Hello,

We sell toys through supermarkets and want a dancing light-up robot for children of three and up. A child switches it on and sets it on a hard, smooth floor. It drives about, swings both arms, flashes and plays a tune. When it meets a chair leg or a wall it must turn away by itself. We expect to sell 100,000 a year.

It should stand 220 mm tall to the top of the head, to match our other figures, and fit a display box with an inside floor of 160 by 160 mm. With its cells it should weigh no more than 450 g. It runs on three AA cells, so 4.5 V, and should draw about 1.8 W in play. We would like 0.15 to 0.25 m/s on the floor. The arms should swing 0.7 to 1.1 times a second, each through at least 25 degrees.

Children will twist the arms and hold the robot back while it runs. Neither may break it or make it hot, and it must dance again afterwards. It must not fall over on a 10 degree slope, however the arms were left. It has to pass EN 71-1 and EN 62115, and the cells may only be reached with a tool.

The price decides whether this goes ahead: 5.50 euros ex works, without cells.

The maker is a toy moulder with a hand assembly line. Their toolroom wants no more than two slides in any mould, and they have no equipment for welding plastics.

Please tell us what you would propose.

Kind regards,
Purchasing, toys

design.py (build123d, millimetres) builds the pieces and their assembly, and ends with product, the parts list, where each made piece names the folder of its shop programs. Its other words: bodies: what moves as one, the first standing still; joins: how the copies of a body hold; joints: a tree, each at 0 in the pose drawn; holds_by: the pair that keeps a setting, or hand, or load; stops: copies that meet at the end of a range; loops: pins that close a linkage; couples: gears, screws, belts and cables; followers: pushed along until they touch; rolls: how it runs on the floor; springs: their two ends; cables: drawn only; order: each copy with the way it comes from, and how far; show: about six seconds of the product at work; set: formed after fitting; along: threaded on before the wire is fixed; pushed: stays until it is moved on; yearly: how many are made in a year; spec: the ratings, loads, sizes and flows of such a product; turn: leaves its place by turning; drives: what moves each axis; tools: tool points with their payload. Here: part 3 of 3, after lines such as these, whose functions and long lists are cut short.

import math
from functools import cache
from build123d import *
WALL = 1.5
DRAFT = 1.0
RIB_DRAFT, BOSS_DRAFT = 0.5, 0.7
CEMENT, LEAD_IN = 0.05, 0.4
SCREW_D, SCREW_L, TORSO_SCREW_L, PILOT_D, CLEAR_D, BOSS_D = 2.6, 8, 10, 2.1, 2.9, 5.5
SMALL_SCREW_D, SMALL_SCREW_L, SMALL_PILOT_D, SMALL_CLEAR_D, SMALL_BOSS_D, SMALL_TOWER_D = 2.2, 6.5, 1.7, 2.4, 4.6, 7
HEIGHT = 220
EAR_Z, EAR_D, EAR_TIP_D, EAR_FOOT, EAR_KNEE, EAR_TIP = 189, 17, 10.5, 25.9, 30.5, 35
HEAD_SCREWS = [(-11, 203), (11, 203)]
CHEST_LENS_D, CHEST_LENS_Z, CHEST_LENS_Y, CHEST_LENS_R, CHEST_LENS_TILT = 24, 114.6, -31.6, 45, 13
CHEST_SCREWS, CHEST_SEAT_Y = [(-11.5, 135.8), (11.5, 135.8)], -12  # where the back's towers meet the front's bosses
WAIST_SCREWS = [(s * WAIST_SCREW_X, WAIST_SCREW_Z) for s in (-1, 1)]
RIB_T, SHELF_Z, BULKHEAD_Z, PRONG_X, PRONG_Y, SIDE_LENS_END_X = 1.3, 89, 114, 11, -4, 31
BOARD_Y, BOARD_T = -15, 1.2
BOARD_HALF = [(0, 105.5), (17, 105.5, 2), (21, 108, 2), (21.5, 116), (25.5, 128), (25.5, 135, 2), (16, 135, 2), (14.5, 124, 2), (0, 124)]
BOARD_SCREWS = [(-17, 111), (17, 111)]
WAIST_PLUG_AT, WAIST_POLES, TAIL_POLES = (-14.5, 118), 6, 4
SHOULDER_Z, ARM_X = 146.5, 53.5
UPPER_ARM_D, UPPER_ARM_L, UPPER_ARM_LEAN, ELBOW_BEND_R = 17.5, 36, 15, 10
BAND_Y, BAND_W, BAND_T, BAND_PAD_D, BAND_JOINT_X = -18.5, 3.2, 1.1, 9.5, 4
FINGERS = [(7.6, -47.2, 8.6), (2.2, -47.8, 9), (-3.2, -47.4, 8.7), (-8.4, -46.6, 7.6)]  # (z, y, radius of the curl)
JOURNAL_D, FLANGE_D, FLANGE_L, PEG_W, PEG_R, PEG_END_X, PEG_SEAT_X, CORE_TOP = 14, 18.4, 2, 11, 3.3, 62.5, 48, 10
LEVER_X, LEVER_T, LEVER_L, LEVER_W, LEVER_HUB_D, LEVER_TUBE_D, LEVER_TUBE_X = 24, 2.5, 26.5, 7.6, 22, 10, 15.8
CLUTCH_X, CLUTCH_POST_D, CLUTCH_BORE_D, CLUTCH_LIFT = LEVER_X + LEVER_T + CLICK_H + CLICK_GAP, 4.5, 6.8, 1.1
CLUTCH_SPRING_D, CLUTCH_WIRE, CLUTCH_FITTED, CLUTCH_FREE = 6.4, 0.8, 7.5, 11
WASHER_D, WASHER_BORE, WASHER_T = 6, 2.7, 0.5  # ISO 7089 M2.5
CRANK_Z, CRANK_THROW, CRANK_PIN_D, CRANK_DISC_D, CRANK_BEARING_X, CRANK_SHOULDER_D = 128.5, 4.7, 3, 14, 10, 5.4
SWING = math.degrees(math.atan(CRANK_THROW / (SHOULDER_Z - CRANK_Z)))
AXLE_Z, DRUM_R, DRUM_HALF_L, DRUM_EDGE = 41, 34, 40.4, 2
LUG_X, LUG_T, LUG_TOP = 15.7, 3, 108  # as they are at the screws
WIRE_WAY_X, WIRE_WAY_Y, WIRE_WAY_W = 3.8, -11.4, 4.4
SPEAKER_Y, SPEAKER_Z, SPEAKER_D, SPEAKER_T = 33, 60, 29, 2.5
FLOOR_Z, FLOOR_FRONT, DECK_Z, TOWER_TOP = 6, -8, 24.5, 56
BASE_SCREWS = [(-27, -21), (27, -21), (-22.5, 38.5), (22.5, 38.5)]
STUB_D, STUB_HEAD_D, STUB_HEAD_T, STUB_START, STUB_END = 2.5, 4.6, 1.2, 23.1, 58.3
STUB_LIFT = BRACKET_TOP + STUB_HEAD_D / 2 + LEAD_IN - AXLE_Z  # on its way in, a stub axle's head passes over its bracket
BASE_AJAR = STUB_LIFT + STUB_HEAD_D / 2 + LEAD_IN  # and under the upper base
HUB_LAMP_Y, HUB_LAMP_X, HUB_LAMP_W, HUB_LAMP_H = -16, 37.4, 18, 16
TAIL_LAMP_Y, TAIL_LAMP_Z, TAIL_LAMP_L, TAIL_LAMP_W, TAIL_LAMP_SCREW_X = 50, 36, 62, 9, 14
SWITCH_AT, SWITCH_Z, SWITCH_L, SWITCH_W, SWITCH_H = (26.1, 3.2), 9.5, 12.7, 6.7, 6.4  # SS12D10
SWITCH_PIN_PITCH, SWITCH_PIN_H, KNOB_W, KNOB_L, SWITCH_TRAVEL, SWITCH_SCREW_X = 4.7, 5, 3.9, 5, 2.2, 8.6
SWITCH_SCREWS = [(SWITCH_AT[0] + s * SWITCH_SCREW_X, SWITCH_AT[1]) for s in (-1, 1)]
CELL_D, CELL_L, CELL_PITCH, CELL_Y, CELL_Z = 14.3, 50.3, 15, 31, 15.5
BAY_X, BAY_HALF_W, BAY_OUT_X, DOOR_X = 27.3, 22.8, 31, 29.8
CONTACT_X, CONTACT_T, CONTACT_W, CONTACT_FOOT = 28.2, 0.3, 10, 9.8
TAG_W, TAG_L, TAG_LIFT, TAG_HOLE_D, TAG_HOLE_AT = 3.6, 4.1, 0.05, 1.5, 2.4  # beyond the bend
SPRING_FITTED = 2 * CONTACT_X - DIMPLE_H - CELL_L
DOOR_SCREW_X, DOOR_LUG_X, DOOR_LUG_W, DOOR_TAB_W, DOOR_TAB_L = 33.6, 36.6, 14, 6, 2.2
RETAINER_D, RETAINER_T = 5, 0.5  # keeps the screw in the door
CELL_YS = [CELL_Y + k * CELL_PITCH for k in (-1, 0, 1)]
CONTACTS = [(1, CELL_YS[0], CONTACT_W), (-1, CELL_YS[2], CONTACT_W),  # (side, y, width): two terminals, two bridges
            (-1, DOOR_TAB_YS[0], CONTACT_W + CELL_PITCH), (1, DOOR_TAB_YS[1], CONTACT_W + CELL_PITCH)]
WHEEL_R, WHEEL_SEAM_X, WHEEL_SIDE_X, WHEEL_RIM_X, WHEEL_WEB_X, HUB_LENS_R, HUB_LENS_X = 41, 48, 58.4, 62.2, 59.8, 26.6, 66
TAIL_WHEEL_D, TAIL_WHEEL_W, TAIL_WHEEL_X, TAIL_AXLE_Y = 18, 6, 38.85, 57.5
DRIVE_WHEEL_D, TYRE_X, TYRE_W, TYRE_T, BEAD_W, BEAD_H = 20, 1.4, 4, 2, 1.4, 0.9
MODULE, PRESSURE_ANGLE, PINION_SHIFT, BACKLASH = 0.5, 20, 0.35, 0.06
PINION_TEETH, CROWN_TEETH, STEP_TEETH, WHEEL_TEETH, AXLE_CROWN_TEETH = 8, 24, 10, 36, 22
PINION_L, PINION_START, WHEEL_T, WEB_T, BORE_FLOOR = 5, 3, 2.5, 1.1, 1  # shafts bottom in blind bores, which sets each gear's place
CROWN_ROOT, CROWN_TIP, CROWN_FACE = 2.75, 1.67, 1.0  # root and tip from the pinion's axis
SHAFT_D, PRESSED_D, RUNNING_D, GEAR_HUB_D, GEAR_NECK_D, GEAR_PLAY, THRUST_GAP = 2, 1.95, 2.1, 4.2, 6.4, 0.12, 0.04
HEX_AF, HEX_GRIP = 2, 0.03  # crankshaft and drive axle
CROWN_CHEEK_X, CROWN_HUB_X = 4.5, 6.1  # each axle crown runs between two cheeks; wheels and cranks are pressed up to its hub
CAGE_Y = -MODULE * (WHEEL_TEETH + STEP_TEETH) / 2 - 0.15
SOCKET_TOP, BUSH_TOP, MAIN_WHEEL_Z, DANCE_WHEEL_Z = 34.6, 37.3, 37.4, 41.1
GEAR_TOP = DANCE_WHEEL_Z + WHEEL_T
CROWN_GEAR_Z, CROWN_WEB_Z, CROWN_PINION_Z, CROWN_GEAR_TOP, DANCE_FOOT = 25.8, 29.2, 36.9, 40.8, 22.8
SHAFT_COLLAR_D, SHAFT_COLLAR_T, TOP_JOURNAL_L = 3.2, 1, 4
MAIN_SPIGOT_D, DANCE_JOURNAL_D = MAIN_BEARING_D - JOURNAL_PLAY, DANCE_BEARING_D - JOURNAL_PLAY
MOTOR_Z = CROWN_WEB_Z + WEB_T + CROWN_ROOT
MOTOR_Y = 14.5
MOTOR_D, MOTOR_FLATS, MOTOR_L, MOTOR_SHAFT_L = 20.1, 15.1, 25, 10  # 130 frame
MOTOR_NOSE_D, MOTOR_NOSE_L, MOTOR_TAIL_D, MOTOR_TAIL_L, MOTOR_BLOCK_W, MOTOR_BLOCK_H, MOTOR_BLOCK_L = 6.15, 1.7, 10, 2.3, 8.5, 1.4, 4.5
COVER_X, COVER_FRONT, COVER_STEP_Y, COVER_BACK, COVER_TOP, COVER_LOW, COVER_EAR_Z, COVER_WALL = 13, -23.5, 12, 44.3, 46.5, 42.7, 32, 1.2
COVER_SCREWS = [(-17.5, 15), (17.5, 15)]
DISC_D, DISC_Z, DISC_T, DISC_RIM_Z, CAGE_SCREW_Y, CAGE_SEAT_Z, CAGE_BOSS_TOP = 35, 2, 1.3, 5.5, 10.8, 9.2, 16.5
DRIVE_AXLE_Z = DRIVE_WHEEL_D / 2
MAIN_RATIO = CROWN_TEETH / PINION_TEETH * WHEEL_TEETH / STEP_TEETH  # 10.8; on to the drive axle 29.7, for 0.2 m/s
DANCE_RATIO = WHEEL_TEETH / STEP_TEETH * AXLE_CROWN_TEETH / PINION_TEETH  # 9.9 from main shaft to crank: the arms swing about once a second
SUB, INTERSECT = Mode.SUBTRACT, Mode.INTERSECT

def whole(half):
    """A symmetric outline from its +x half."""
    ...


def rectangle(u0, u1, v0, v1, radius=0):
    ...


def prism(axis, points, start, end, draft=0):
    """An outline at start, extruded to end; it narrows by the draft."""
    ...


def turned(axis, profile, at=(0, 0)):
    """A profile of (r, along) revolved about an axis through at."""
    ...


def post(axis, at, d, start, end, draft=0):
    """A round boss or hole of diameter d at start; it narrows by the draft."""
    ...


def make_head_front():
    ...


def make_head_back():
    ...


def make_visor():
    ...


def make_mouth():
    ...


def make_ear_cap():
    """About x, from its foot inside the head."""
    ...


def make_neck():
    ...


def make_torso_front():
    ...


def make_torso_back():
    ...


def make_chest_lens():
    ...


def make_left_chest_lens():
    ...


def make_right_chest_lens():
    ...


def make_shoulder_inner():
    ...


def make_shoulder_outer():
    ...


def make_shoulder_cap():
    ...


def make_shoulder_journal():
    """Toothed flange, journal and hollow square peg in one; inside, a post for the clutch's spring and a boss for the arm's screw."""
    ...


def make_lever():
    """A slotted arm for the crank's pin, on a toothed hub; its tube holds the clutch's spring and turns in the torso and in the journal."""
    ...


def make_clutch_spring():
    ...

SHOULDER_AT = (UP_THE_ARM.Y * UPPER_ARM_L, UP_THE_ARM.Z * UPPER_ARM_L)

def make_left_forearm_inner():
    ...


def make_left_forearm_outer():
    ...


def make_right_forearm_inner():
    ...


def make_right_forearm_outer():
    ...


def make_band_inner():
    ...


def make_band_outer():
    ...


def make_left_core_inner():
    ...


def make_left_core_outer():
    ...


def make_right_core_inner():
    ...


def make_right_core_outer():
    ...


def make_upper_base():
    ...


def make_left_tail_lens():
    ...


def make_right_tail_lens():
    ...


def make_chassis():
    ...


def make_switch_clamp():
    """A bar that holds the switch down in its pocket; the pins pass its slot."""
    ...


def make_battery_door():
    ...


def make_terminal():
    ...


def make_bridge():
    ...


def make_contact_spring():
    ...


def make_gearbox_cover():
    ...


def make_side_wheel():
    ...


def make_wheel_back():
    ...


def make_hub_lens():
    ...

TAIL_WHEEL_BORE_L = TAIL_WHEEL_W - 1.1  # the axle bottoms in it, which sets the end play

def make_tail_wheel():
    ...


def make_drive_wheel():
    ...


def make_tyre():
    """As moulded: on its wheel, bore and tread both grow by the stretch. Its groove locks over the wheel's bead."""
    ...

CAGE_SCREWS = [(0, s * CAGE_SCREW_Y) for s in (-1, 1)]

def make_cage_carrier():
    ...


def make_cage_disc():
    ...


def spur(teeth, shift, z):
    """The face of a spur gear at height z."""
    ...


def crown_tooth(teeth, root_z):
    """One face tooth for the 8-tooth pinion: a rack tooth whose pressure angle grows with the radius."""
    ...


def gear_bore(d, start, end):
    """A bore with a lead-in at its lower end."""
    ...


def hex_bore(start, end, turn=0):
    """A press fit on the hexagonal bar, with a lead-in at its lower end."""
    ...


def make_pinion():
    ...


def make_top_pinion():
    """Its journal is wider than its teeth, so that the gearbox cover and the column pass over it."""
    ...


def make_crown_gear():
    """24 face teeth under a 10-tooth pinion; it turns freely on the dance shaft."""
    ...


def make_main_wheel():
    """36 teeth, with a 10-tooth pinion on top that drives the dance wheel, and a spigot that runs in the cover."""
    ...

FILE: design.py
def make_dance_wheel():
    """Its journal runs in the cover, and is pressed up to the dance shaft's collar."""
    end, r = COVER_TOP - DANCE_WHEEL_Z, DANCE_JOURNAL_D / 2
    with BuildPart() as gear:
        extrude(spur(WHEEL_TEETH, 0, 0), amount=WHEEL_T, dir=(0, 0, 1))
        add(turned("z", [(0, WHEEL_T), (r, WHEEL_T), (r, end - POINT), (r - POINT, end), (0, end)]))
        add(gear_bore(PRESSED_D, -end, 0).rotate(Axis.X, 180), mode=SUB)
    return gear.part


def make_axle_crown():
    """22 face teeth; its pinion's axis lies in the plane z = 0. The teeth push it onto the shoulder behind its web."""
    back, front, r = THRUST_GAP - CROWN_CHEEK_X, CROWN_CHEEK_X - 0.2, GEAR_HUB_D / 2
    with BuildPart() as gear:
        add(post("z", (0, 0), MODULE * AXLE_CROWN_TEETH + 2 * CROWN_FACE + 0.1, -CROWN_ROOT - WEB_T, -CROWN_ROOT))
        add(turned("z", [(0, -CROWN_HUB_X), (r, -CROWN_HUB_X), (r, back), (GEAR_NECK_D / 2, back), (GEAR_NECK_D / 2, -CROWN_ROOT), (r + 0.55, -CROWN_ROOT),
                         (r + 0.45, front), (r, front), (r, CROWN_HUB_X), (0, CROWN_HUB_X)]))
        with PolarLocations(0, AXLE_CROWN_TEETH, 180 / AXLE_CROWN_TEETH):
            add(crown_tooth(AXLE_CROWN_TEETH, -CROWN_ROOT))
        add(hex_bore(-CROWN_HUB_X, CROWN_HUB_X), mode=SUB)
    return gear.part


CRANK_FACE_X, CRANK_GRIP = LEVER_X - 0.4, 11.9


def make_crank():
    """About z, from the end of its journal; the pin stands toward +x."""
    face, shoulder = CRANK_FACE_X - CROWN_HUB_X, CRANK_BEARING_X + RIB_T / 2 + 0.3 - CROWN_HUB_X
    with BuildPart() as crank:
        add([post("z", (0, 0), GEAR_HUB_D, shoulder, 0, RIB_DRAFT), post("z", (0, 0), CRANK_SHOULDER_D, shoulder, face - 1, -RIB_DRAFT)])
        add(post("z", (0, 0), CRANK_DISC_D, face - 2, face))
        add(turned("z", [(0, face), (CRANK_PIN_D / 2, face), (CRANK_PIN_D / 2, face + 3), (CRANK_PIN_D / 2 - 0.3, face + 3.3), (0, face + 3.3)],
                   (CRANK_THROW, 0)))
        add([hex_bore(0, CRANK_GRIP, 90), post("z", (0, 0), HEX_AF + 0.6, CRANK_GRIP, face, -DRAFT)], mode=SUB)
    return crank.part


# ======== Steel shafts, along z from 0; the round ones are knurled to 0.08 over size where something is pressed on

MAIN_SHAFT_Z = DRIVE_AXLE_Z + PINION_START + BORE_FLOOR
MAIN_SHAFT_L, DANCE_SHAFT_L = GEAR_TOP - BORE_FLOOR - MAIN_SHAFT_Z, CRANK_Z - PINION_START - BORE_FLOOR - DANCE_FOOT
CRANKSHAFT_L, DRIVE_AXLE_L, TAIL_AXLE_L = 2 * (CROWN_HUB_X + CRANK_GRIP), 2 * (CROWN_HUB_X + TYRE_X + TYRE_W), 2 * (TAIL_WHEEL_X + TAIL_WHEEL_BORE_L)
POINT = 0.3


def shaft_profile(length):
    r = SHAFT_D / 2
    return [(0, 0), (r - POINT, 0), (r, POINT), (r, length - POINT), (r - POINT, length), (0, length)]


def dance_shaft_profile():
    """A plain shaft with a collar, which stops the dance wheel."""
    plain, z, r = shaft_profile(DANCE_SHAFT_L), COVER_TOP - DANCE_FOOT, SHAFT_COLLAR_D / 2
    return [*plain[:3], (SHAFT_D / 2, z), (r, z), (r, z + SHAFT_COLLAR_T - POINT), (r - POINT, z + SHAFT_COLLAR_T), (SHAFT_D / 2, z + SHAFT_COLLAR_T), *plain[3:]]


def make_shaft(profile):
    with BuildPart() as shaft:
        with BuildSketch(Plane.XZ):
            Polygon(*profile, align=None)
        revolve(axis=Axis.Z)
    return shaft.part


def make_hex_shaft(length):
    with BuildPart() as shaft:
        with BuildSketch():
            RegularPolygon(HEX_AF / 2, 6, major_radius=False, rotation=30)
        extrude(amount=length)
    return shaft.part


def make_main_shaft():
    return make_shaft(shaft_profile(MAIN_SHAFT_L))


def make_dance_shaft():
    return make_shaft(dance_shaft_profile())


def make_crankshaft():
    return make_hex_shaft(CRANKSHAFT_L)


def make_drive_axle():
    return make_hex_shaft(DRIVE_AXLE_L)


def make_tail_axle():
    return make_shaft(shaft_profile(TAIL_AXLE_L))


STUB_L = STUB_END - STUB_START
STUB_PROFILE = [(0, -STUB_HEAD_T), (STUB_HEAD_D / 2 - POINT, -STUB_HEAD_T), (STUB_HEAD_D / 2, POINT - STUB_HEAD_T), (STUB_HEAD_D / 2, 0), (STUB_D / 2, 0),
                (STUB_D / 2, STUB_L - POINT), (STUB_D / 2 - POINT, STUB_L), (0, STUB_L)]


def make_stub_axle():
    return make_shaft(STUB_PROFILE)


# ======== Boards, bare, with their parts toward +z

SOUND_BOARD = [(x, z - CHEST_LENS_Z, *r) for x, z, *r in whole(BOARD_HALF)]
SOUND_BOARD_HOLES = [(x, z - CHEST_LENS_Z) for x, z in BOARD_SCREWS]
HUB_LAMP_BOARD = rectangle(-HUB_LAMP_W / 2, HUB_LAMP_W / 2, -HUB_LAMP_H / 2, HUB_LAMP_H / 2, 0.5)
TAIL_LAMP_BOARD = rectangle(-TAIL_LAMP_L / 2, TAIL_LAMP_L / 2, -TAIL_LAMP_W / 2, TAIL_LAMP_W / 2, 1)
TAIL_LAMP_HOLES = [(s * TAIL_LAMP_SCREW_X, 0) for s in (-1, 1)]
BOARD_HOLE_D = SMALL_CLEAR_D


def make_board(outline, holes):
    with BuildPart() as board:
        add(prism("z", outline, 0, BOARD_T))
        for at in holes:
            with Locations((*at, BOARD_T)):
                Hole(BOARD_HOLE_D / 2)
    return board.part


def make_sound_board():
    return make_board(SOUND_BOARD, SOUND_BOARD_HOLES)


def make_hub_lamp_board():
    return make_board(HUB_LAMP_BOARD, [])

def make_tail_lamp_board():
    return make_board(TAIL_LAMP_BOARD, TAIL_LAMP_HOLES)


# ======== Bought parts

MOTOR_TAG_X, MOTOR_TAG_H = 3, 3


def make_motor_case():
    """130 frame, its shaft along +z from the front face; the terminals stand toward +y."""
    with BuildPart() as case:
        with BuildSketch():
            Circle(MOTOR_D / 2)
            Rectangle(MOTOR_D, MOTOR_FLATS, mode=INTERSECT)
        extrude(amount=-MOTOR_L)
        add([post("z", (0, 0), MOTOR_NOSE_D, 0, MOTOR_NOSE_L), post("z", (0, 0), MOTOR_TAIL_D, -MOTOR_L, -MOTOR_L - MOTOR_TAIL_L)])
        top = MOTOR_FLATS / 2 + MOTOR_BLOCK_H
        add(prism("z", rectangle(-MOTOR_BLOCK_W / 2, MOTOR_BLOCK_W / 2, 0, top), -MOTOR_L + 0.2, MOTOR_BLOCK_L - MOTOR_L))
        add([prism("z", rectangle(s * MOTOR_TAG_X - 0.2, s * MOTOR_TAG_X + 0.2, top, top + MOTOR_TAG_H), 1.2 - MOTOR_L, 3.2 - MOTOR_L) for s in (-1, 1)])
        add([post("z", (0, 0), SHAFT_D + 0.06, 5, -30), post("z", (0, 0), 13.1, -1.9, -20.1)], mode=SUB)
    return case.part


def make_motor_rotor():
    with BuildPart() as rotor:
        add([post("z", (0, 0), SHAFT_D, MOTOR_SHAFT_L, -MOTOR_L - 3), post("z", (0, 0), 12.6, -2, -20)])
    return rotor.part


def make_capacitor():
    """A ceramic disc that stands on its two legs between the motor's tags."""
    leg = MOTOR_TAG_X - 0.45
    with BuildPart() as capacitor:
        add(post("y", (0, 4.8), 4.6, -1, 1))
        add([prism("y", [(s * (leg - 0.25), 0), (s * (leg + 0.25), 0), (s * (leg + 0.25), 2.2), (s * 1.5, 4), (s * 1.1, 3.7), (s * (leg - 0.25), 2)],
                   -0.25, 0.25) for s in (-1, 1)])
    return capacitor.part


def make_speaker():
    """Its face on z = 0, the magnet below."""
    r = SPEAKER_D / 2
    with BuildPart() as speaker:
        add(turned("z", [(0, -1), (r - 2, -0.4), (r - 2, 0), (r, 0), (r, -SPEAKER_T), (7, -4.5), (7, -7.5), (0, -7.5)]))
        add([prism("z", rectangle(s * 3 - 1, s * 3 + 1, -11.5, -9), -2.5, -4.6) for s in (-1, 1)])
    return speaker.part


def make_switch_body():
    """The face that its knob leaves on z = 0, the pins above."""
    with BuildPart() as body:
        Box(SWITCH_L, SWITCH_W, SWITCH_H, align=(Align.CENTER, Align.CENTER, Align.MIN))
        with Locations((0, 0, SWITCH_H)):
            with GridLocations(SWITCH_PIN_PITCH, 0, 3, 1):
                Box(0.8, 1.3, SWITCH_PIN_H, align=(Align.CENTER, Align.CENTER, Align.MIN))
        Box(KNOB_W + SWITCH_TRAVEL + 0.6, KNOB_W + 0.1, 2, mode=SUB)
        with Locations((0, 0, 1.75)):
            Box(8 + SWITCH_TRAVEL, KNOB_W + 1.5, 2.5, mode=SUB)
    return body.part


def make_switch_knob():
    with BuildPart() as knob:
        with Locations((0, 0, 1.75)):
            Box(8, KNOB_W + 1.4, 2.4)
        with Locations((0, 0, 1)):
            Box(KNOB_W, KNOB_W, KNOB_L + 1, align=(Align.CENTER, Align.CENTER, Align.MAX))
    return knob.part


FUSE_D, FUSE_T, FUSE_H, FUSE_PITCH, FUSE_LEG_D, FUSE_FOOT = 10.4, 3.1, 16, 5.1, 0.5, 2.45  # MF-R075
MOTOR_FUSE_D, MOTOR_FUSE_H = 7.4, 12.7  # MF-R010


def make_fuse():
    """A disc on two legs; the one at the origin is bent to lie on a tag and hook through its hole."""
    r, top = FUSE_LEG_D / 2, FUSE_H / 2
    hook = [(-r, top), (-r, 0), (FUSE_FOOT - r, 0), (FUSE_FOOT - r, -1.2), (FUSE_FOOT + r, -1.2), (FUSE_FOOT + r, 2 * r), (r, 2 * r), (r, top)]
    with BuildPart() as fuse:
        add(post("x", (-FUSE_PITCH / 2, FUSE_H - FUSE_D / 2), FUSE_D, -FUSE_T / 2, FUSE_T / 2))
        add([prism("y", hook, -r, r), post("z", (0, -FUSE_PITCH), FUSE_LEG_D, 0, top)])
    return fuse.part


def make_motor_fuse():
    """It lies along x; the leg at the origin is bent to lie along the motor's tag."""
    r, reach = FUSE_LEG_D / 2, MOTOR_FUSE_H - MOTOR_FUSE_D / 2
    with BuildPart() as fuse:
        add(post("z", (reach, -FUSE_PITCH / 2), MOTOR_FUSE_D, -FUSE_T / 2, FUSE_T / 2))
        add([prism("z", [(0, -r), (reach, -r), (reach, r), (2 * r, r), (2 * r, 1.8), (0, 1.8)], -r, r), post("x", (-FUSE_PITCH, 0), FUSE_LEG_D, 0, reach)])
    return fuse.part


POLE_PITCH, SOCKET_W, SOCKET_H, PLUG_H, PLUG_WALL, PLUG_GRIP = 1.5, 3.5, 4.5, 5.6, 0.5, 0.02  # JST ZH, top entry


def plug_outline(poles, grow):
    """The plug's nose, with the rib that keys it."""
    x, y = (poles + 1) * POLE_PITCH / 2 - PLUG_WALL + grow, SOCKET_W / 2 - PLUG_WALL + grow
    return [(-x, -y), (x, -y), (x, y - 0.5), (1 + grow, y - 0.5), (1 + grow, y), (-1 - grow, y), (-1 - grow, y - 0.5), (-x, y - 0.5)]


def make_socket(poles):
    """It stands on its board at z = 0; its pins are left out"""
    with BuildPart() as socket:
        Box((poles + 1) * POLE_PITCH, SOCKET_W, SOCKET_H, align=(Align.CENTER, Align.CENTER, Align.MIN))
        add(prism("z", plug_outline(poles, 0), 1.2, SOCKET_H), mode=SUB)
    return socket.part


def make_plug(poles):
    with BuildPart() as plug:
        add(prism("z", plug_outline(poles, PLUG_GRIP / 2), 1.2, SOCKET_H))
        with Locations((0, 0, SOCKET_H)):
            Box((poles + 1) * POLE_PITCH, SOCKET_W - 0.1, PLUG_H - SOCKET_H, align=(Align.CENTER, Align.CENTER, Align.MIN))
    return plug.part


def make_washer(d=WASHER_D, bore=WASHER_BORE, thick=WASHER_T):
    with BuildPart() as washer:
        with BuildSketch():
            Circle(d / 2)
            Circle(bore / 2, mode=SUB)
        extrude(amount=thick)
    return washer.part


def make_cell():
    r = CELL_D / 2
    with BuildPart() as cell:
        add(turned("z", [(0, 0), (r - 0.4, 0), (r, 0.5), (r, CELL_L - 1.7), (r - 0.4, CELL_L - 1.2), (2.55, CELL_L - 1.2), (2.55, CELL_L), (0, CELL_L)]))
    return cell.part


def make_screw(d=SCREW_D, length=SCREW_L):
    """A pan-head screw for plastics with a cross recess."""
    head, high = 0.94 * d, 0.83 * d
    with BuildPart() as screw:
        add(turned("z", [(0, -length), (0.1 * d, -length), (d / 2, 0.8 * d - length), (d / 2, 0), (head, 0), (head, 0.48 * d), (0.635 * d, high), (0, high)]))
        with Locations((0, 0, high)):
            Box(d, 0.2 * d, d, mode=SUB)
            Box(0.2 * d, d, d, mode=SUB)
    return screw.part


# ======== Places

TO_X, TO_MINUS_X, TO_Y, TO_MINUS_Y, DOWNWARD = Rot(0, 90, 0), Rot(0, -90, 0), Rot(-90, 0, 0), Rot(90, 0, 0), Rot(180, 0, 0)
OTHER_SIDE = Rot(0, 0, 180)


def meshed(turn, toward):
    """How far a 36-tooth wheel is turned to mesh with a turned 10-tooth pinion that lies opposite toward."""
    off = (turn - toward + 180 / STEP_TEETH) % (360 / STEP_TEETH) - 180 / STEP_TEETH
    return toward + 180 - off * STEP_TEETH / WHEEL_TEETH + 180 / WHEEL_TEETH


CROWN_TURN = 180 / CROWN_TEETH
MAIN_TURN = meshed(CROWN_TURN, 270)
DANCE_TURN = meshed(MAIN_TURN, 90)
MOTOR = Pos(0, MOTOR_Y, MOTOR_Z) * TO_MINUS_Y
CAGE = Pos(0, CAGE_Y, 0)
DRIVE_AXLE, TAIL_AXLE, SIDE_AXLE = Pos(0, CAGE_Y, DRIVE_AXLE_Z), Pos(0, TAIL_AXLE_Y, TAIL_WHEEL_D / 2), Pos(0, 0, AXLE_Z)
SIDES = (Location(), OTHER_SIDE)
LEFT_ARM, RIGHT_ARM = Pos(ARM_X, 0, SHOULDER_Z) * Rot(-SWING, 0, 0), Pos(-ARM_X, 0, SHOULDER_Z) * Rot(SWING, 0, 0)
SHOULDERS = [arm * Rot(-UPPER_ARM_LEAN, 0, 0) * turn for arm, turn in zip((LEFT_ARM, RIGHT_ARM), SIDES)]
JOURNALS = [LEFT_ARM, RIGHT_ARM * OTHER_SIDE]
CLUTCHES = [place * Pos(CLUTCH_X - ARM_X, 0, 0) * TO_X for place in JOURNALS]
LEFT_ELBOW, RIGHT_ELBOW = (arm * Pos(0, -SHOULDER_AT[0], -SHOULDER_AT[1]) for arm in (LEFT_ARM, RIGHT_ARM))
BANDS = [LEFT_ELBOW, RIGHT_ELBOW * Rot(0, 180, 0)]
CONTACT_PLACES = [Location(Plane((s * CONTACT_X, y, DECK_Z - WALL), x_dir=(0, s, 0), z_dir=(s, 0, 0))) for s, y, _ in CONTACTS]
CELL_WAYS = list(zip((1, -1, 1), CELL_YS))  # the way that each plus pole points
SWITCH = Pos(*SWITCH_AT, SWITCH_Z)
TAG_X, TAG_Z = CONTACT_X + 2 * CONTACT_T + TAG_HOLE_AT, DECK_Z + TAG_LIFT + CONTACT_T
FUSE_X = TAG_X + TAG_HOLE_D / 2 - FUSE_LEG_D / 2 - CEMENT - FUSE_FOOT
MOTOR_TAG_Y, MOTOR_TAG_Z = MOTOR_Y + MOTOR_L - 2.2, MOTOR_Z + MOTOR_FLATS / 2 + MOTOR_BLOCK_H + MOTOR_TAG_H / 2
MOTOR_FUSE_AT = (MOTOR_TAG_X + 0.2, MOTOR_TAG_Y - 0.9, COVER_LOW + FUSE_T / 2 + 0.2)
WAIST_SOCKET, TAIL_SOCKET = Pos(WAIST_PLUG_AT[0], BOARD_Y, WAIST_PLUG_AT[1]) * TO_Y, Pos(0, TAIL_LAMP_Y, TAIL_LAMP_Z + BOARD_T)

if __name__ == "__main__":
    screw, torso_screw, small_screw = make_screw(), make_screw(SCREW_D, TORSO_SCREW_L), make_screw(SMALL_SCREW_D, SMALL_SCREW_L)
    pinion, axle_crown, crank, ear_cap = make_pinion(), make_axle_crown(), make_crank(), make_ear_cap()
    shoulder_inner, shoulder_outer, shoulder_cap = make_shoulder_inner(), make_shoulder_outer(), make_shoulder_cap()
    lever, shoulder_journal, clutch_spring, washer = make_lever(), make_shoulder_journal(), make_clutch_spring(), make_washer()
    band_inner, band_outer = make_band_inner(), make_band_outer()
    side_wheel, wheel_back, hub_lens, stub_axle = make_side_wheel(), make_wheel_back(), make_hub_lens(), make_stub_axle()
    tail_wheel, drive_wheel, tyre = make_tail_wheel(), make_drive_wheel(), make_tyre()
    terminal, bridge, contact_spring, cell, hub_lamp_board = make_terminal(), make_bridge(), make_contact_spring(), make_cell(), make_hub_lamp_board()
    assembly = Compound(children=[
        Location() * make_chassis(),  # Chassis-1
        Location() * make_upper_base(),  # Upper base-1
        Location() * make_left_tail_lens(),  # Left tail lens-1
        Location() * make_right_tail_lens(),  # Right tail lens-1
        Location() * make_battery_door(),  # Battery door-1
        Location() * make_gearbox_cover(),  # Gearbox cover-1
        Location() * make_torso_front(),  # Torso front-1
        Location() * make_torso_back(),  # Torso back-1
        Location() * make_chest_lens(),  # Chest lens-1
        Location() * make_left_chest_lens(),  # Left chest lens-1
        Location() * make_right_chest_lens(),  # Right chest lens-1
        Location() * make_neck(),  # Neck-1
        Location() * make_head_front(),  # Head front-1
        Location() * make_head_back(),  # Head back-1
        Location() * make_visor(),  # Visor-1
        Location() * make_mouth(),  # Mouth-1
        *[turn * Pos(EAR_FOOT, 0, EAR_Z) * ear_cap for turn in SIDES],  # Ear cap
        *[place * lever for place in JOURNALS],  # Lever
        *[place * shoulder_journal for place in JOURNALS],  # Shoulder journal
        *[place * clutch_spring for place in CLUTCHES],  # Clutch spring
        *[place * Pos(0, 0, -WASHER_T) * washer for place in CLUTCHES],  # Washer
        *[place * shoulder_inner for place in SHOULDERS],  # Shoulder inner
        *[place * shoulder_outer for place in SHOULDERS],  # Shoulder outer
        *[place * shoulder_cap for place in SHOULDERS],  # Shoulder cap
        LEFT_ELBOW * make_left_core_inner(),  # Left core inner-1
        LEFT_ELBOW * make_left_core_outer(),  # Left core outer-1
        RIGHT_ELBOW * make_right_core_inner(),  # Right core inner-1
        RIGHT_ELBOW * make_right_core_outer(),  # Right core outer-1
        LEFT_ELBOW * make_left_forearm_inner(),  # Left forearm inner-1
        LEFT_ELBOW * make_left_forearm_outer(),  # Left forearm outer-1
        RIGHT_ELBOW * make_right_forearm_inner(),  # Right forearm inner-1
        RIGHT_ELBOW * make_right_forearm_outer(),  # Right forearm outer-1
        *[place * band_inner for place in BANDS],  # Band inner
        *[place * band_outer for place in BANDS],  # Band outer
        *[SIDE_AXLE * turn * side_wheel for turn in SIDES],  # Side wheel
        *[SIDE_AXLE * turn * wheel_back for turn in SIDES],  # Wheel back
        *[SIDE_AXLE * turn * hub_lens for turn in SIDES],  # Hub lens
        *[SIDE_AXLE * turn * Pos(STUB_START, 0, 0) * TO_X * stub_axle for turn in SIDES],  # Stub axle
        TAIL_AXLE * Pos(-TAIL_AXLE_L / 2, 0, 0) * TO_X * make_tail_axle(),  # Tail axle-1
        *[TAIL_AXLE * turn * Pos(TAIL_WHEEL_X, 0, 0) * tail_wheel for turn in SIDES],  # Tail wheel
        CAGE * make_cage_carrier(),  # Cage carrier-1
        CAGE * make_cage_disc(),  # Cage disc-1
        DRIVE_AXLE * Pos(-DRIVE_AXLE_L / 2, 0, 0) * TO_X * make_drive_axle(),  # Drive axle-1
        *[DRIVE_AXLE * turn * Pos(CROWN_HUB_X, 0, 0) * drive_wheel for turn in SIDES],  # Drive wheel
        *[DRIVE_AXLE * turn * Pos(CROWN_HUB_X + TYRE_X, 0, 0) * tyre for turn in SIDES],  # Tyre
        DRIVE_AXLE * TO_X * axle_crown,  # Axle crown-1
        Pos(0, 0, CRANK_Z) * TO_X * axle_crown,  # Axle crown-2
        MOTOR * make_motor_case(),  # Motor case-1
        MOTOR * make_motor_rotor(),  # Motor rotor-1
        MOTOR * Pos(0, 0, MOTOR_SHAFT_L + BORE_FLOOR - PINION_L) * pinion,  # Pinion-1
        CAGE * Pos(0, 0, MAIN_SHAFT_Z - BORE_FLOOR + PINION_L) * DOWNWARD * pinion,  # Pinion-2
        Pos(0, 0, CRANK_Z - PINION_START - PINION_L) * make_top_pinion(),  # Top pinion-1
        Pos(0, 0, CROWN_GEAR_Z) * Rot(0, 0, CROWN_TURN) * make_crown_gear(),  # Crown gear-1
        CAGE * Pos(0, 0, MAIN_SHAFT_Z) * make_main_shaft(),  # Main shaft-1
        CAGE * Pos(0, 0, MAIN_WHEEL_Z) * Rot(0, 0, MAIN_TURN) * make_main_wheel(),  # Main wheel-1
        Pos(0, 0, DANCE_FOOT) * make_dance_shaft(),  # Dance shaft-1
        Pos(0, 0, DANCE_WHEEL_Z) * Rot(0, 0, DANCE_TURN) * make_dance_wheel(),  # Dance wheel-1
        Pos(-CRANKSHAFT_L / 2, 0, CRANK_Z) * TO_X * make_crankshaft(),  # Crankshaft-1
        *[turn * Pos(CROWN_HUB_X, 0, CRANK_Z) * TO_X * Rot(0, 0, -90) * crank for turn in SIDES],  # Crank
        *[place * terminal for place in CONTACT_PLACES[:2]],  # Terminal
        *[place * bridge for place in CONTACT_PLACES[2:]],  # Bridge
        *[Pos(-s * CONTACT_X, y, CELL_Z) * Rot(0, s * 90, 0) * contact_spring for s, y in CELL_WAYS],  # Contact spring
        *[Pos(s * (SPRING_FITTED - CONTACT_X), y, CELL_Z) * Rot(0, s * 90, 0) * cell for s, y in CELL_WAYS],  # Cell
        SWITCH * make_switch_body(),  # Switch body-1
        SWITCH * Pos(SWITCH_TRAVEL / 2, 0, 0) * make_switch_knob(),  # Switch knob-1
        SWITCH * Pos(0, 0, SWITCH_H) * make_switch_clamp(),  # Switch clamp-1
        Pos(FUSE_X, CELL_YS[0], TAG_Z) * make_fuse(),  # Fuse-1
        Pos(*MOTOR_FUSE_AT) * make_motor_fuse(),  # Motor fuse-1
        Pos(0, MOTOR_TAG_Y, MOTOR_TAG_Z) * make_capacitor(),  # Capacitor-1
        Pos(0, SPEAKER_Y, SPEAKER_Z) * make_speaker(),  # Speaker-1
        Pos(0, BOARD_Y, CHEST_LENS_Z) * TO_MINUS_Y * make_sound_board(),  # Sound board-1
        *[Location(Plane((s * HUB_LAMP_X, HUB_LAMP_Y, AXLE_Z), x_dir=(0, s, 0), z_dir=(s, 0, 0))) * hub_lamp_board for s in (1, -1)],  # Hub lamp board
        Pos(0, TAIL_LAMP_Y, TAIL_LAMP_Z) * make_tail_lamp_board(),  # Tail lamp board-1
        WAIST_SOCKET * make_socket(WAIST_POLES),  # Waist socket-1
        WAIST_SOCKET * make_plug(WAIST_POLES),  # Waist plug-1
        TAIL_SOCKET * make_socket(TAIL_POLES),  # Tail socket-1
        TAIL_SOCKET * make_plug(TAIL_POLES),  # Tail plug-1
        *[Pos(x, CHEST_SEAT_Y + WALL, z) * TO_Y * torso_screw for x, z in CHEST_SCREWS],  # Torso screw
        *[Pos(x, LUG_T / 2 + WALL, z) * TO_Y * torso_screw for x, z in WAIST_SCREWS],  # Torso screw
        *[Pos(x, WALL, z) * TO_Y * screw for x, z in HEAD_SCREWS],  # Screw
        *[Pos(x, y, TOWER_TOP - WALL) * DOWNWARD * screw for x, y in BASE_SCREWS],  # Screw
        *[Pos(x, y, COVER_EAR_Z + WALL) * screw for x, y in COVER_SCREWS],  # Screw
        Pos(DOOR_SCREW_X, CELL_Y, FLOOR_Z) * DOWNWARD * screw,  # Screw-9
        *[place * Pos(PEG_SEAT_X + WALL - ARM_X, 0, 0) * TO_X * screw for place in SHOULDERS],  # Screw
        *[place * Pos(BAND_JOINT_X - WALL, BAND_Y, 0) * TO_MINUS_X * screw for place in BANDS],  # Screw
        *[Pos(x, BOARD_Y, z) * TO_Y * small_screw for x, z in BOARD_SCREWS],  # Small screw
        *[Pos(x, TAIL_LAMP_Y, TAIL_LAMP_Z + BOARD_T) * small_screw for x, _ in TAIL_LAMP_HOLES],  # Small screw
        *[place * Pos(0, 0, -WASHER_T) * DOWNWARD * small_screw for place in CLUTCHES],  # Small screw
        *[Pos(x, y, SWITCH_Z + SWITCH_H + WALL) * small_screw for x, y in SWITCH_SCREWS],  # Small screw
        *[CAGE * Pos(x, y, CAGE_SEAT_Z - WALL) * DOWNWARD * small_screw for x, y in CAGE_SCREWS],  # Small screw
        Pos(DOOR_SCREW_X, CELL_Y, FLOOR_Z + WALL) * make_washer(RETAINER_D, SCREW_D, RETAINER_T),  # Retaining washer-1
    ])


# ======== The product

WHITE, BLACK, BLUE, NATURAL = "#f2f2f4 plastic", "#141416 plastic", "#1565d8 translucent plastic", "#eeeae0 plastic"
MADE = [
    ("ABS", WHITE, ["Chassis", "Upper base", "Battery door", "Torso front", "Torso back", "Head front", "Head back", "Shoulder inner", "Shoulder outer",
                    "Left forearm inner", "Left forearm outer", "Right forearm inner", "Right forearm outer"]),
    ("ABS", BLACK, ["Gearbox cover", "Switch clamp", "Neck", "Visor", "Ear cap", "Shoulder cap", "Left core inner", "Left core outer", "Right core inner", "Right core outer",
                    "Band inner", "Band outer", "Side wheel", "Wheel back", "Tail wheel", "Drive wheel", "Cage disc"]),
    ("ABS", "#c8141e plastic", ["Mouth"]),
    ("SAN", BLUE, ["Chest lens", "Left chest lens", "Right chest lens", "Left tail lens", "Right tail lens"]),
    ("PC", BLUE, ["Hub lens"]),
    ("acetal (POM)", WHITE, ["Shoulder journal"]),
    ("acetal (POM)", NATURAL, ["Crown gear", "Axle crown", "Dance wheel", "Crank"]),
    ("PA6", NATURAL, ["Pinion", "Top pinion", "Main wheel", "Lever", "Cage carrier"]),
    ("TPE", "black rubber", ["Tyre"]),
    ("cold-heading steel C10C", "nickel", ["Main shaft", "Dance shaft", "Tail axle", "Stub axle"]),
    ("mild steel S235", "nickel", ["Crankshaft", "Drive axle"]),
    ("spring steel", "nickel", ["Contact spring"]),
    ("spring steel", "steel", ["Clutch spring"]),
    ("FR4", "white", ["Sound board", "Hub lamp board", "Tail lamp board"]),
]
MOTOR_NAME, SWITCH_NAME = "brushed DC motor, 130 frame, knurled shaft, 4.5 V 0.15 W, wound for 5500 rpm at 0.26 mN m", "slide switch SS12D10 G5, 125 V 2 A"

# The poles of the two plugs, and the solder pads for the wires in each board's own x and y
POLES = ("CELLS", "GND", "HUBS", "SIDES", "SPK", "COLLECTOR")
HUB_PADS = [(-1.2, 4.2), (1.2, 4.2)]  # inside the drum's window
TAIL_SUPPLY_PADS, TAIL_HUB_PADS = [(6.2, 0), (-6.2, 0)], {s: [(s * 9.3, -1.2), (s * 9.3, 1.2)] for s in (-1, 1)}
WIRE_D = 0.9  # 28 AWG


def wire(colour, *points):
    ways = [(Vector(b) - Vector(a)).normalized() for a, b in zip(points, points[1:])]
    return {"d": WIRE_D, "finish": f"{colour} plastic", "through": [["frame", list(p), list((a + b).normalized())] for p, a, b in zip(points, [ways[0], *ways], [*ways, ways[-1]])]}


def pole(k, poles):
    return (k - (poles - 1) / 2) * POLE_PITCH


def from_waist(k, colour, *onward):
    """A wire of the loom, from pole k of the waist plug round the column and down through the saddle."""
    x, z, lane = WAIST_PLUG_AT[0] + pole(k, WAIST_POLES), WAIST_PLUG_AT[1], pole(k, WAIST_POLES) * 0.7
    return wire(colour, (x, BOARD_Y + PLUG_H, z), (x - 1, -6, z - 4), (x, -6, 108), (lane - 6, WIRE_WAY_Y, 105), (lane, WIRE_WAY_Y, 99),
                (lane, WIRE_WAY_Y, SHELF_Z), (lane, WIRE_WAY_Y, 78), *onward)


def loom_wire(k, colour):
    """Its service loop lies in the drum, so that the upper base can rest beside the chassis while the tail plug goes in."""
    x, rise = pole(k, TAIL_POLES), 1.1 * k
    return from_waist(k, colour, (x - 2, -15, 66), (-16, -20, 58 - rise), (-6, -27, 52 - rise / 2), (12, -25, 52 - rise / 2), (15, -14, 52 + rise),
                      (11, -6, 53 + rise), (11, 6, 53 + rise), (15, 18, 50 + rise), (14 - k, 40, 49.5), (x + 2, 48, 48.5),
                      (x, TAIL_LAMP_Y, TAIL_LAMP_Z + BOARD_T + PLUG_H))


def to_tail_board(pad):
    x, y = pad[0], TAIL_LAMP_Y + pad[1]
    return (x * 1.2, y - 1, TAIL_LAMP_Z + 7), (x, y, TAIL_LAMP_Z + BOARD_T)


def hub_wire(s, k):
    """From a hub lamp board under the stub axle to the tail lamp board."""
    y, z = HUB_LAMP_Y + s * HUB_PADS[k][0], AXLE_Z + HUB_PADS[k][1]
    return wire(("yellow", "green")[k], (s * HUB_LAMP_X, y, z), (s * 32.5, y + 3, z - 2), (s * (32 + k), -6, 36), (s * (34 + k), 2, 33), (s * (34 + k), 20, 33),
                (s * (31 + k), 41, 38), (s * (20 + k), 47 + k, 45), *to_tail_board(TAIL_HUB_PADS[s][k]))


SWITCH_PIN_Z = SWITCH_Z + SWITCH_H + SWITCH_PIN_H - 0.5
SWITCHED, MINUS_TAG = (*SWITCH_AT, SWITCH_PIN_Z), (-TAG_X, CELL_YS[2], TAG_Z)
MOTOR_PLUS = (MOTOR_FUSE_AT[0] + 0.5, MOTOR_FUSE_AT[1] - FUSE_PITCH, MOTOR_FUSE_AT[2])
MOTOR_MINUS = (-MOTOR_TAG_X - 0.2, MOTOR_TAG_Y, MOTOR_TAG_Z + 0.8)
UP, DOWN, FRONT, BEHIND, LEFT, RIGHT = [0, 0, 1], [0, 0, -1], [0, -1, 0], [0, 1, 0], [1, 0, 0], [-1, 0, 0]


def put(names, way=None, travel=30):
    return {"put": names.split(", "), **({"from": way, "travel": travel} if way else {})}


def screws(*numbers):
    return ", ".join(f"Screw-{k}" for k in numbers)


def arm_copies(hand, k):
    return [f"{hand} {part}-1" for part in ("core inner", "core outer", "forearm inner", "forearm outer")] + \
        [f"{part}-{k}" for part in ("Shoulder journal", "Shoulder inner", "Shoulder outer", "Shoulder cap", "Band inner", "Band outer", "Washer")] + \
        [f"Screw-{9 + k}", f"Screw-{11 + k}", f"Small screw-{4 + k}"]


def clutch_steps(k, out, inward):
    return [{"group": f"clutch {k}", "steps": [put(f"Shoulder journal-{k}"),
                                               *[put(name, inward) for name in (f"Lever-{k}", f"Clutch spring-{k}", f"Washer-{k}", f"Small screw-{4 + k}")]]},
            {"put": [f"@clutch {k}"], "path": [[3.2 * out[0], 0, 0], [0, 30, 0]]}]


def arm_steps(hand, k, out, inward):
    return [{"group": f"{hand} arm", "steps": [
        put(f"{hand} core inner-1"), put(f"{hand} core outer-1", out), put(f"{hand} forearm inner-1", inward), put(f"{hand} forearm outer-1", out),
        put(f"Band inner-{k}", inward), put(f"Band outer-{k}", out), put(screws(11 + k), inward, 40),
        put(f"Shoulder inner-{k}", inward), put(f"Shoulder outer-{k}", out), put(f"Shoulder cap-{k}", out)]},
        put(f"@{hand} arm", out), put(screws(9 + k), out, 35)]


def wheel_steps(k, out, inward):
    """The stub axle is pressed into the bare hub on an anvil. Its head then goes in through the seam, which is held ajar, and drops into its bracket."""
    ajar = {f"{name}-1": [0, 0, BASE_AJAR] for name in ("Upper base", "Left tail lens", "Right tail lens", "Speaker")}
    return [{"group": f"side wheel {k}", "steps": [put(f"Side wheel-{k}"), put(f"Stub axle-{k}", inward), put(f"Wheel back-{k}", inward), put(f"Hub lens-{k}", out)]},
            {"put": [f"@side wheel {k}"], "path": [[0, 0, STUB_LIFT], [STUB_L * out[0], 0, 0]], "aside": ajar}]


def hinge(name, at, axis, on="frame", **more):
    return {"name": name, "type": "hinge", "on": on, "moves": name, "at": list(at), "axis": axis, **more}


def clutch(hand, k, s):
    """An arm on its lever: it turns by hand, and slides out as it climbs each tooth."""
    return {"name": f"{hand} arm", "type": "turn-slide", "on": f"{hand} lever", "moves": f"{hand} arm", "at": [s * CLUTCH_X, 0, SHOULDER_Z], "axis": LEFT,
            "range": {"slide": sorted([0, s * CLUTCH_LIFT]), "turn": ARM_RANGES[k - 1]}, "holds_by": [f"Lever-{k}", f"Shoulder journal-{k}"]}


DANCE_BAR = 360 * DANCE_RATIO  # degrees of the main shaft for one swing of the arms
ARM_RANGES = [-263, 48], [-292, 18]  # by hand, on the clutch: over the top, until the fist meets the side wheel
MOTOR_RPM, MOTOR_TORQUE, MOTOR_STALL, EFFICIENCY = 5500, 0.00026, 0.00185, 0.7  # at 4.5 V behind its fuse, in N m

product = {
    "name": "Dancing light-up toy robot",
    "yearly": 100000,
    "pieces": {
        **{name: {"folder": name.lower().replace(" ", "_"), "material": material, "finish": finish} for material, finish, names in MADE for name in names},
        **{name: {"folder": name.lower(), "material": "steel DC01", "finish": "nickel", "set": True} for name in ("Terminal", "Bridge")},
        "Screw": {"bought": "TAPPING 2.6x8"},
        "Small screw": {"bought": "TAPPING 2.2x6.5"},
        "Torso screw": {"bought": "TAPPING 2.6x10"},
        "Washer": {"bought": "ISO7089 M2.5"},
        "Retaining washer": {"bought": "push-on retaining washer 2.6 x 5 x 0.5", "finish": NATURAL, "material": "PA6", "grams": 0.01},
        "Fuse": {"bought": "resettable fuse MF-R075, 60 V, holds 0.75 A", "finish": "#d8b030 plastic", "material": "epoxy", "grams": 0.4},
        "Motor fuse": {"bought": "resettable fuse MF-R010, 60 V, holds 0.1 A, trips at 0.2 A", "finish": "#d8b030 plastic", "material": "epoxy", "grams": 0.3},
        **{f"{name} {part}": {"bought": f"JST ZH {part} {code}, 1 A", "finish": NATURAL, "material": "PA6", "grams": grams} for name, poles in (("Waist", WAIST_POLES), ("Tail", TAIL_POLES))
           for part, code, grams in (("socket", f"B{poles}B-ZR", 0.2), ("plug", f"ZHR-{poles}", 0.1))},
        "Cell": {"bought": "CELL AA", "grams": 23},
        "Motor case": {"bought": MOTOR_NAME, "finish": "zinc steel", "material": "steel", "grams": 12},
        "Motor rotor": {"bought": MOTOR_NAME, "finish": "steel", "material": "steel", "grams": 5},
        "Switch body": {"bought": SWITCH_NAME, "finish": "nickel", "material": "steel", "grams": 0.7},
        "Switch knob": {"bought": SWITCH_NAME, "finish": "black plastic", "material": "PA6", "grams": 0.1},
        "Capacitor": {"bought": "ceramic disc capacitor 100 nF 50 V", "finish": "#c87a28 plastic", "material": "ceramic", "grams": 0.1},
        "Speaker": {"bought": "speaker 29 mm, 8 ohm 0.5 W", "finish": "zinc steel", "material": "steel", "grams": 6},
    },
    "bodies": {
        "frame": ["Chassis-1"],
        "cage": ["Cage carrier-1", "Cage disc-1", "Small screw-9", "Small screw-10"],
        "drive axle": ["Drive axle-1", "Axle crown-1", "Drive wheel-1", "Drive wheel-2", "Tyre-1", "Tyre-2"],
        "main shaft": ["Main shaft-1", "Main wheel-1", "Pinion-2"],
        "crown gear": ["Crown gear-1"],
        "motor": ["Motor rotor-1", "Pinion-1"],
        "dance shaft": ["Dance shaft-1", "Dance wheel-1", "Top pinion-1"],
        "crank": ["Crankshaft-1", "Axle crown-2", "Crank-1", "Crank-2"],
        "left lever": ["Lever-1"],
        "right lever": ["Lever-2"],
        "left arm": arm_copies("Left", 1),
        "right arm": arm_copies("Right", 2),
        "left wheel": ["Side wheel-1", "Wheel back-1", "Hub lens-1", "Stub axle-1"],
        "right wheel": ["Side wheel-2", "Wheel back-2", "Hub lens-2", "Stub axle-2"],
        "tail wheels": ["Tail axle-1", "Tail wheel-1", "Tail wheel-2"],
        "switch": ["Switch knob-1"],
    },
    # Glue is solvent cement between plastics, and a bead of hot melt on the speaker and the hub lamps.
    # The contacts' tags are bent over, not peened, and the tyres are stretched on, not pressed
    "joins": [
        *[[a, b, "press"] for a, b in [
            ("Pinion-1", "Motor rotor-1"), ("Pinion-2", "Main shaft-1"), ("Main wheel-1", "Main shaft-1"), ("Top pinion-1", "Dance shaft-1"),
            ("Dance wheel-1", "Dance shaft-1"),
            ("Axle crown-1", "Drive axle-1"), ("Axle crown-2", "Crankshaft-1"), ("Retaining washer-1", "Screw-9"),
            ("Waist plug-1", "Waist socket-1"), ("Tail plug-1", "Tail socket-1")]],
        *[[f"{a}-{k}", f"{b}-{k if paired else 1}", how] for k in (1, 2) for a, b, paired, how in [
            ("Crank", "Crankshaft", False, "press"), ("Drive wheel", "Drive axle", False, "press"), ("Tyre", "Drive wheel", True, "press"),
            ("Tail wheel", "Tail axle", False, "press"),
            ("Side wheel", "Stub axle", True, "press"), ("Wheel back", "Side wheel", True, "glue"), ("Hub lens", "Side wheel", True, "glue"),
            ("Terminal", "Chassis", False, "stake"), ("Bridge", "Chassis", False, "stake"), ("Hub lamp board", "Chassis", False, "glue")]],
        *[[f"{a}-1", f"{b}-1", "glue"] for a, b in [
            ("Visor", "Head front"), ("Mouth", "Head front"), ("Chest lens", "Torso front"), ("Left chest lens", "Torso front"),
            ("Right chest lens", "Torso front"),
            ("Left tail lens", "Upper base"), ("Right tail lens", "Upper base"), ("Speaker", "Upper base"),
            ("Left core inner", "Left core outer"), ("Right core inner", "Right core outer")]],
        ["Contact spring-1", "Bridge-1", "solder"], ["Contact spring-2", "Bridge-2", "solder"], ["Contact spring-3", "Terminal-2", "solder"],
        ["Fuse-1", "Terminal-1", "solder"], ["Motor fuse-1", "Motor case-1", "solder"],
        ["Waist socket-1", "Sound board-1", "solder"], ["Tail socket-1", "Tail lamp board-1", "solder"],
        ["Ear cap-1", "Head front-1", "glue"], ["Ear cap-2", "Head front-1", "glue"], ["Capacitor-1", "Motor case-1", "solder"],
    ],
    "joints": [
        hinge("cage", (0, CAGE_Y, DECK_Z), UP),
        hinge("drive axle", (0, CAGE_Y, DRIVE_AXLE_Z), LEFT, on="cage"),
        hinge("main shaft", (0, CAGE_Y, GEAR_TOP), UP),
        hinge("crown gear", (0, 0, CROWN_WEB_Z), UP),
        hinge("motor", (0, MOTOR_Y, MOTOR_Z), BEHIND),
        hinge("dance shaft", (0, 0, GEAR_TOP), UP),
        hinge("crank", (0, 0, CRANK_Z), LEFT),
        hinge("left lever", (CLUTCH_X, 0, SHOULDER_Z), LEFT),
        hinge("right lever", (-CLUTCH_X, 0, SHOULDER_Z), LEFT),
        clutch("left", 1, 1), clutch("right", 2, -1),
        hinge("left wheel", (WHEEL_SEAM_X, 0, AXLE_Z), LEFT),
        hinge("right wheel", (-WHEEL_SEAM_X, 0, AXLE_Z), LEFT),
        hinge("tail wheels", (0, TAIL_AXLE_Y, TAIL_WHEEL_D / 2), LEFT),
        {"name": "switch", "type": "slide", "on": "frame", "moves": "switch", "at": [*SWITCH_AT, SWITCH_Z], "axis": RIGHT, "range": [0, SWITCH_TRAVEL],
         "holds_by": ["Switch knob-1", "Switch body-1"]},
    ],
    "stops": [{"joint": "switch", "at": at, "between": ["Switch knob-1", "Switch body-1"]} for at in (0, SWITCH_TRAVEL)] +
             [{"joint": f"{hand.lower()} arm.turn", "at": at, "between": [f"{hand} core inner-1", f"Side wheel-{k}"]}
              for k, hand in ((1, "Left"), (2, "Right")) for at in ARM_RANGES[k - 1]],

    "couples": [
        {"follows": "crown gear", "drive": "main shaft", "ratio": -WHEEL_TEETH / STEP_TEETH, "between": ["Crown gear-1", "Main wheel-1"]},
        {"follows": "motor", "drive": "crown gear", "ratio": CROWN_TEETH / PINION_TEETH, "between": ["Pinion-1", "Crown gear-1"]},
        {"follows": "dance shaft", "drive": "main shaft", "ratio": -STEP_TEETH / WHEEL_TEETH, "between": ["Dance wheel-1", "Main wheel-1"]},
        {"follows": "crank", "drive": "dance shaft", "ratio": -PINION_TEETH / AXLE_CROWN_TEETH, "between": ["Axle crown-2", "Top pinion-1"]},
    ],
    # The last stage is a differential: the pinion's teeth push the axle's crown on by 8 / 22 of what the main shaft turns against the cage.
    "followers": [{"joint": "drive axle", "between": ["Axle crown-1", "Pinion-2"], "pushed": True},
                  *[{"joint": f"{hand} arm.slide", "between": [f"Shoulder journal-{k}", f"Lever-{k}"], "toward": -s} for hand, k, s in (("left", 1, 1), ("right", 2, -1))]],
    "springs": [{"copy": f"Clutch spring-{k}", "from": [f"{hand} arm", [s * CLUTCH_X, 0, SHOULDER_Z]],
                 "to": [f"{hand} lever", [s * (CLUTCH_X + CLUTCH_FITTED), 0, SHOULDER_Z]]} for hand, k, s in (("left", 1, 1), ("right", 2, -1))],
    "loops": [{"type": "slot", "between": [arm, "crank"], "at": [s * (LEVER_X + LEVER_T / 2), -s * CRANK_THROW, CRANK_Z], "axis": LEFT,
               "along": list(Vector(0, -s * CRANK_THROW, CRANK_Z - SHOULDER_Z).normalized())} for arm, s in (("left lever", 1), ("right lever", -1))],
    "rolls": {"along": FRONT, "driven_by": "drive axle",
              "wheels": [["drive axle", "Tyre-1"], ["left wheel", "Side wheel-1"], ["right wheel", "Side wheel-2"], ["tail wheels", "Tail wheel-1"]]},
    # The main shaft swings the arms and turns the drive axle, or the whole cage when the body is blocked.
    "drives": [
        {"joint": "main shaft", "by": ["Motor case-1", "Motor rotor-1"], "rated": round(MOTOR_TORQUE * MAIN_RATIO * EFFICIENCY, 3),
         "peak": round(MOTOR_STALL * MAIN_RATIO * EFFICIENCY, 3), "speed": round(6 * MOTOR_RPM / MAIN_RATIO), "brake": False},
    ],
    # The fists are closed and carry nothing.
    "tools": [{"on": f"{hand} core outer-1", "at": list((elbow * Pos(0, FINGERS[1][1] - FINGERS[1][2], FINGERS[1][0])).position), "payload_kg": 0}
              for hand, elbow in (("Left", LEFT_ELBOW), ("Right", RIGHT_ELBOW))],
    # One rail: 4.5 V from three AA cells, 0.26 A running and 0.77 A at most (motor starting or held 0.34 A, lamps 0.14 A, speaker's pulses 0.29 A).
    # Its plus lead passes the main fuse (holds 0.75 A), then the 2 A slide switch, which is the only stop.
    # Motor: after the switch, red and black, with 100 nF across it. Its own fuse holds the running 0.07 A and trips when the drive is held.
    # Tail lamp board: after the switch, red and black; it feeds both hub lamp boards (yellow and green pairs) and, by the loom's two plugs, the sound board.
    # Speaker: the sound board's Q1, white pair in the waist plug. Hub lamps: Q2. Tail and side lamps: Q3. No sensors; no wire crosses a joint.
    "cables": [
        wire("red", (FUSE_X, CELL_YS[0] - FUSE_PITCH, TAG_Z + 1.5), (30, 6, 25.5), (SWITCH_AT[0] + SWITCH_PIN_PITCH, SWITCH_AT[1], SWITCH_PIN_Z)),
        wire("red", SWITCHED, (25.5, 5, 28), (23.5, 11, 38), (15, 20, 45), (6, 27, 45.5), MOTOR_PLUS),
        wire("black", MINUS_TAG, (-30, 40, 30), (-26, 30, 38), (-13, 32, 45.5), MOTOR_MINUS),
        wire("red", SWITCHED, (24.5, 6, 27.5), (23.5, 22, 29), (16, 33, 34), (14, 43, 45), *to_tail_board(TAIL_SUPPLY_PADS[0])),
        wire("black", MINUS_TAG, (-26, 45, 29), (-18, 44, 36), (-13, 45, 44.5), *to_tail_board(TAIL_SUPPLY_PADS[1])),
        *[hub_wire(s, k) for s in (1, -1) for k in (0, 1)],
        *[loom_wire(k, colour) for k, colour in enumerate(("red", "black", "yellow", "green"))],
        *[from_waist(TAIL_POLES + k, "white", (2 + k, -12, 68), (-7, -11, 62 - k), (-11, -5, 59 - 1.1 * k), (-11, 6, 58 - 1.1 * k), (x - 2, 14.5, 52.5),
                     (x, SPEAKER_Y - 13, 53.5), (x, SPEAKER_Y - 10.2, SPEAKER_Z - 4.6)) for k, x in enumerate((3, -3))],
    ],
    # Head and base are closed and tested by themselves. The torso's front then lies on its face in a nest, and all else is laid into it from above.
    "order": [
        put("Torso front-1"), put("Chest lens-1, Left chest lens-1, Right chest lens-1", BEHIND, 40),
        {"group": "sound board", "steps": [put("Sound board-1"), put("Waist socket-1", BEHIND, 10)]},
        put("@sound board", BEHIND), put("Small screw-1, Small screw-2", BEHIND),
        {"group": "crank", "steps": [put("Crankshaft-1"), put("Axle crown-2", LEFT, 40), put("Crank-1", LEFT), put("Crank-2", RIGHT)]},
        put("@crank", BEHIND),
        {"group": "head", "steps": [put("Head front-1"), put("Visor-1, Mouth-1", BEHIND), put("Ear cap-1, Ear cap-2", BEHIND), put("Neck-1", BEHIND, 50),
                                    put("Head back-1", BEHIND), put(screws(1, 2), BEHIND)]},
        put("@head", BEHIND, 50), *clutch_steps(1, LEFT, RIGHT), *clutch_steps(2, RIGHT, LEFT),
        {"group": "base", "steps": [
            put("Chassis-1"), put("Terminal-1", DOWN),
            *[step for name, plate, k in (("first bridge", "Bridge-1", 1), ("second bridge", "Bridge-2", 2), ("minus terminal", "Terminal-2", 3))
              for step in ({"group": name, "steps": [put(plate), put(f"Contact spring-{k}", RIGHT if k == 2 else LEFT, 10)]}, put(f"@{name}", DOWN))],
            put("Fuse-1", UP), put("Switch body-1, Switch knob-1", UP, 60), put("Switch clamp-1", UP, 50), put("Small screw-7, Small screw-8", UP, 60),
            put("Cage carrier-1", DOWN, 40), put("Crown gear-1", UP),
            {"group": "main shaft", "steps": [put("Main shaft-1"), put("Pinion-2", DOWN, 10)]}, put("@main shaft", DOWN, 50), put("Main wheel-1", UP),
            {"group": "motor", "steps": [put("Motor case-1, Motor rotor-1"), put("Pinion-1", FRONT, 10), put("Capacitor-1", UP, 10)]}, put("@motor", UP),
            {"group": "dance shaft", "steps": [put("Dance shaft-1"), put("Dance wheel-1", DOWN), put("Top pinion-1", UP, 15)]}, put("@dance shaft", UP, 40),
            put("Gearbox cover-1", UP, 110), put(screws(7, 8), UP), put("Motor fuse-1", UP, 15),
            {"group": "drive axle", "steps": [put("Drive axle-1"), put("Axle crown-1", LEFT), put("Drive wheel-1", LEFT), put("Drive wheel-2", RIGHT),
                                              put("Tyre-1", LEFT), put("Tyre-2", RIGHT)]},
            put("@drive axle", DOWN), put("Cage disc-1", DOWN), put("Small screw-9, Small screw-10", DOWN),
            put("Tail axle-1", LEFT, 90), put("Tail wheel-1", LEFT), put("Tail wheel-2", RIGHT),
            put("Hub lamp board-1, Hub lamp board-2", UP),
            {"group": "tail lamps", "steps": [put("Tail lamp board-1"), put("Tail socket-1", UP, 10)]},
            put("@tail lamps", UP), put("Small screw-3, Small screw-4", UP), put("Tail plug-1", UP, 15),
            {"group": "upper base", "steps": [put("Upper base-1"), put("Left tail lens-1, Right tail lens-1", DOWN), put("Speaker-1", DOWN)]},
            put("@upper base", UP, 95), *wheel_steps(1, LEFT, RIGHT), *wheel_steps(2, RIGHT, LEFT), put(screws(3, 4, 5, 6), DOWN, 65)]},
        {"put": ["@base"], "path": [[0, 0, -4.5], [0, 60, 0]]}, put("Waist plug-1", BEHIND),
        put("Torso back-1", BEHIND, 45), put(", ".join(f"Torso screw-{k}" for k in (1, 2, 3, 4)), BEHIND, 50),
        *arm_steps("Left", 1, LEFT, RIGHT), *arm_steps("Right", 2, RIGHT, LEFT),
        put("Cell-1, Cell-2, Cell-3", DOWN), put("Retaining washer-1", DOWN),
        {"put": ["Battery door-1"], "turn": {"at": [-DOOR_X, CELL_Y, FLOOR_Z + WALL], "axis": BEHIND, "angle": 4}, "path": [[2.6, 0, -0.18], [0, 0, -20]]},
        put(screws(9), DOWN),
    ],
    "show": [
        {"move": {"switch": SWITCH_TRAVEL}, "seconds": 0.3}, {"move": {"switch": 0}, "seconds": 0.3}, {"light": True, "seconds": 0.4},
        {"move": {"main shaft": 0.75 * DANCE_BAR}, "seconds": 2, "steady": True},
        {"move": {"main shaft": 0.75 * DANCE_BAR + 360, "cage": 360}, "seconds": 0.8, "steady": True},
        {"move": {"main shaft": 1.25 * DANCE_BAR}, "seconds": 1.1, "steady": True},
    ],
    "spec": {"size": [None, None, HEIGHT], "grams": 350, "volts": 4.5, "watts": 1.8},
}
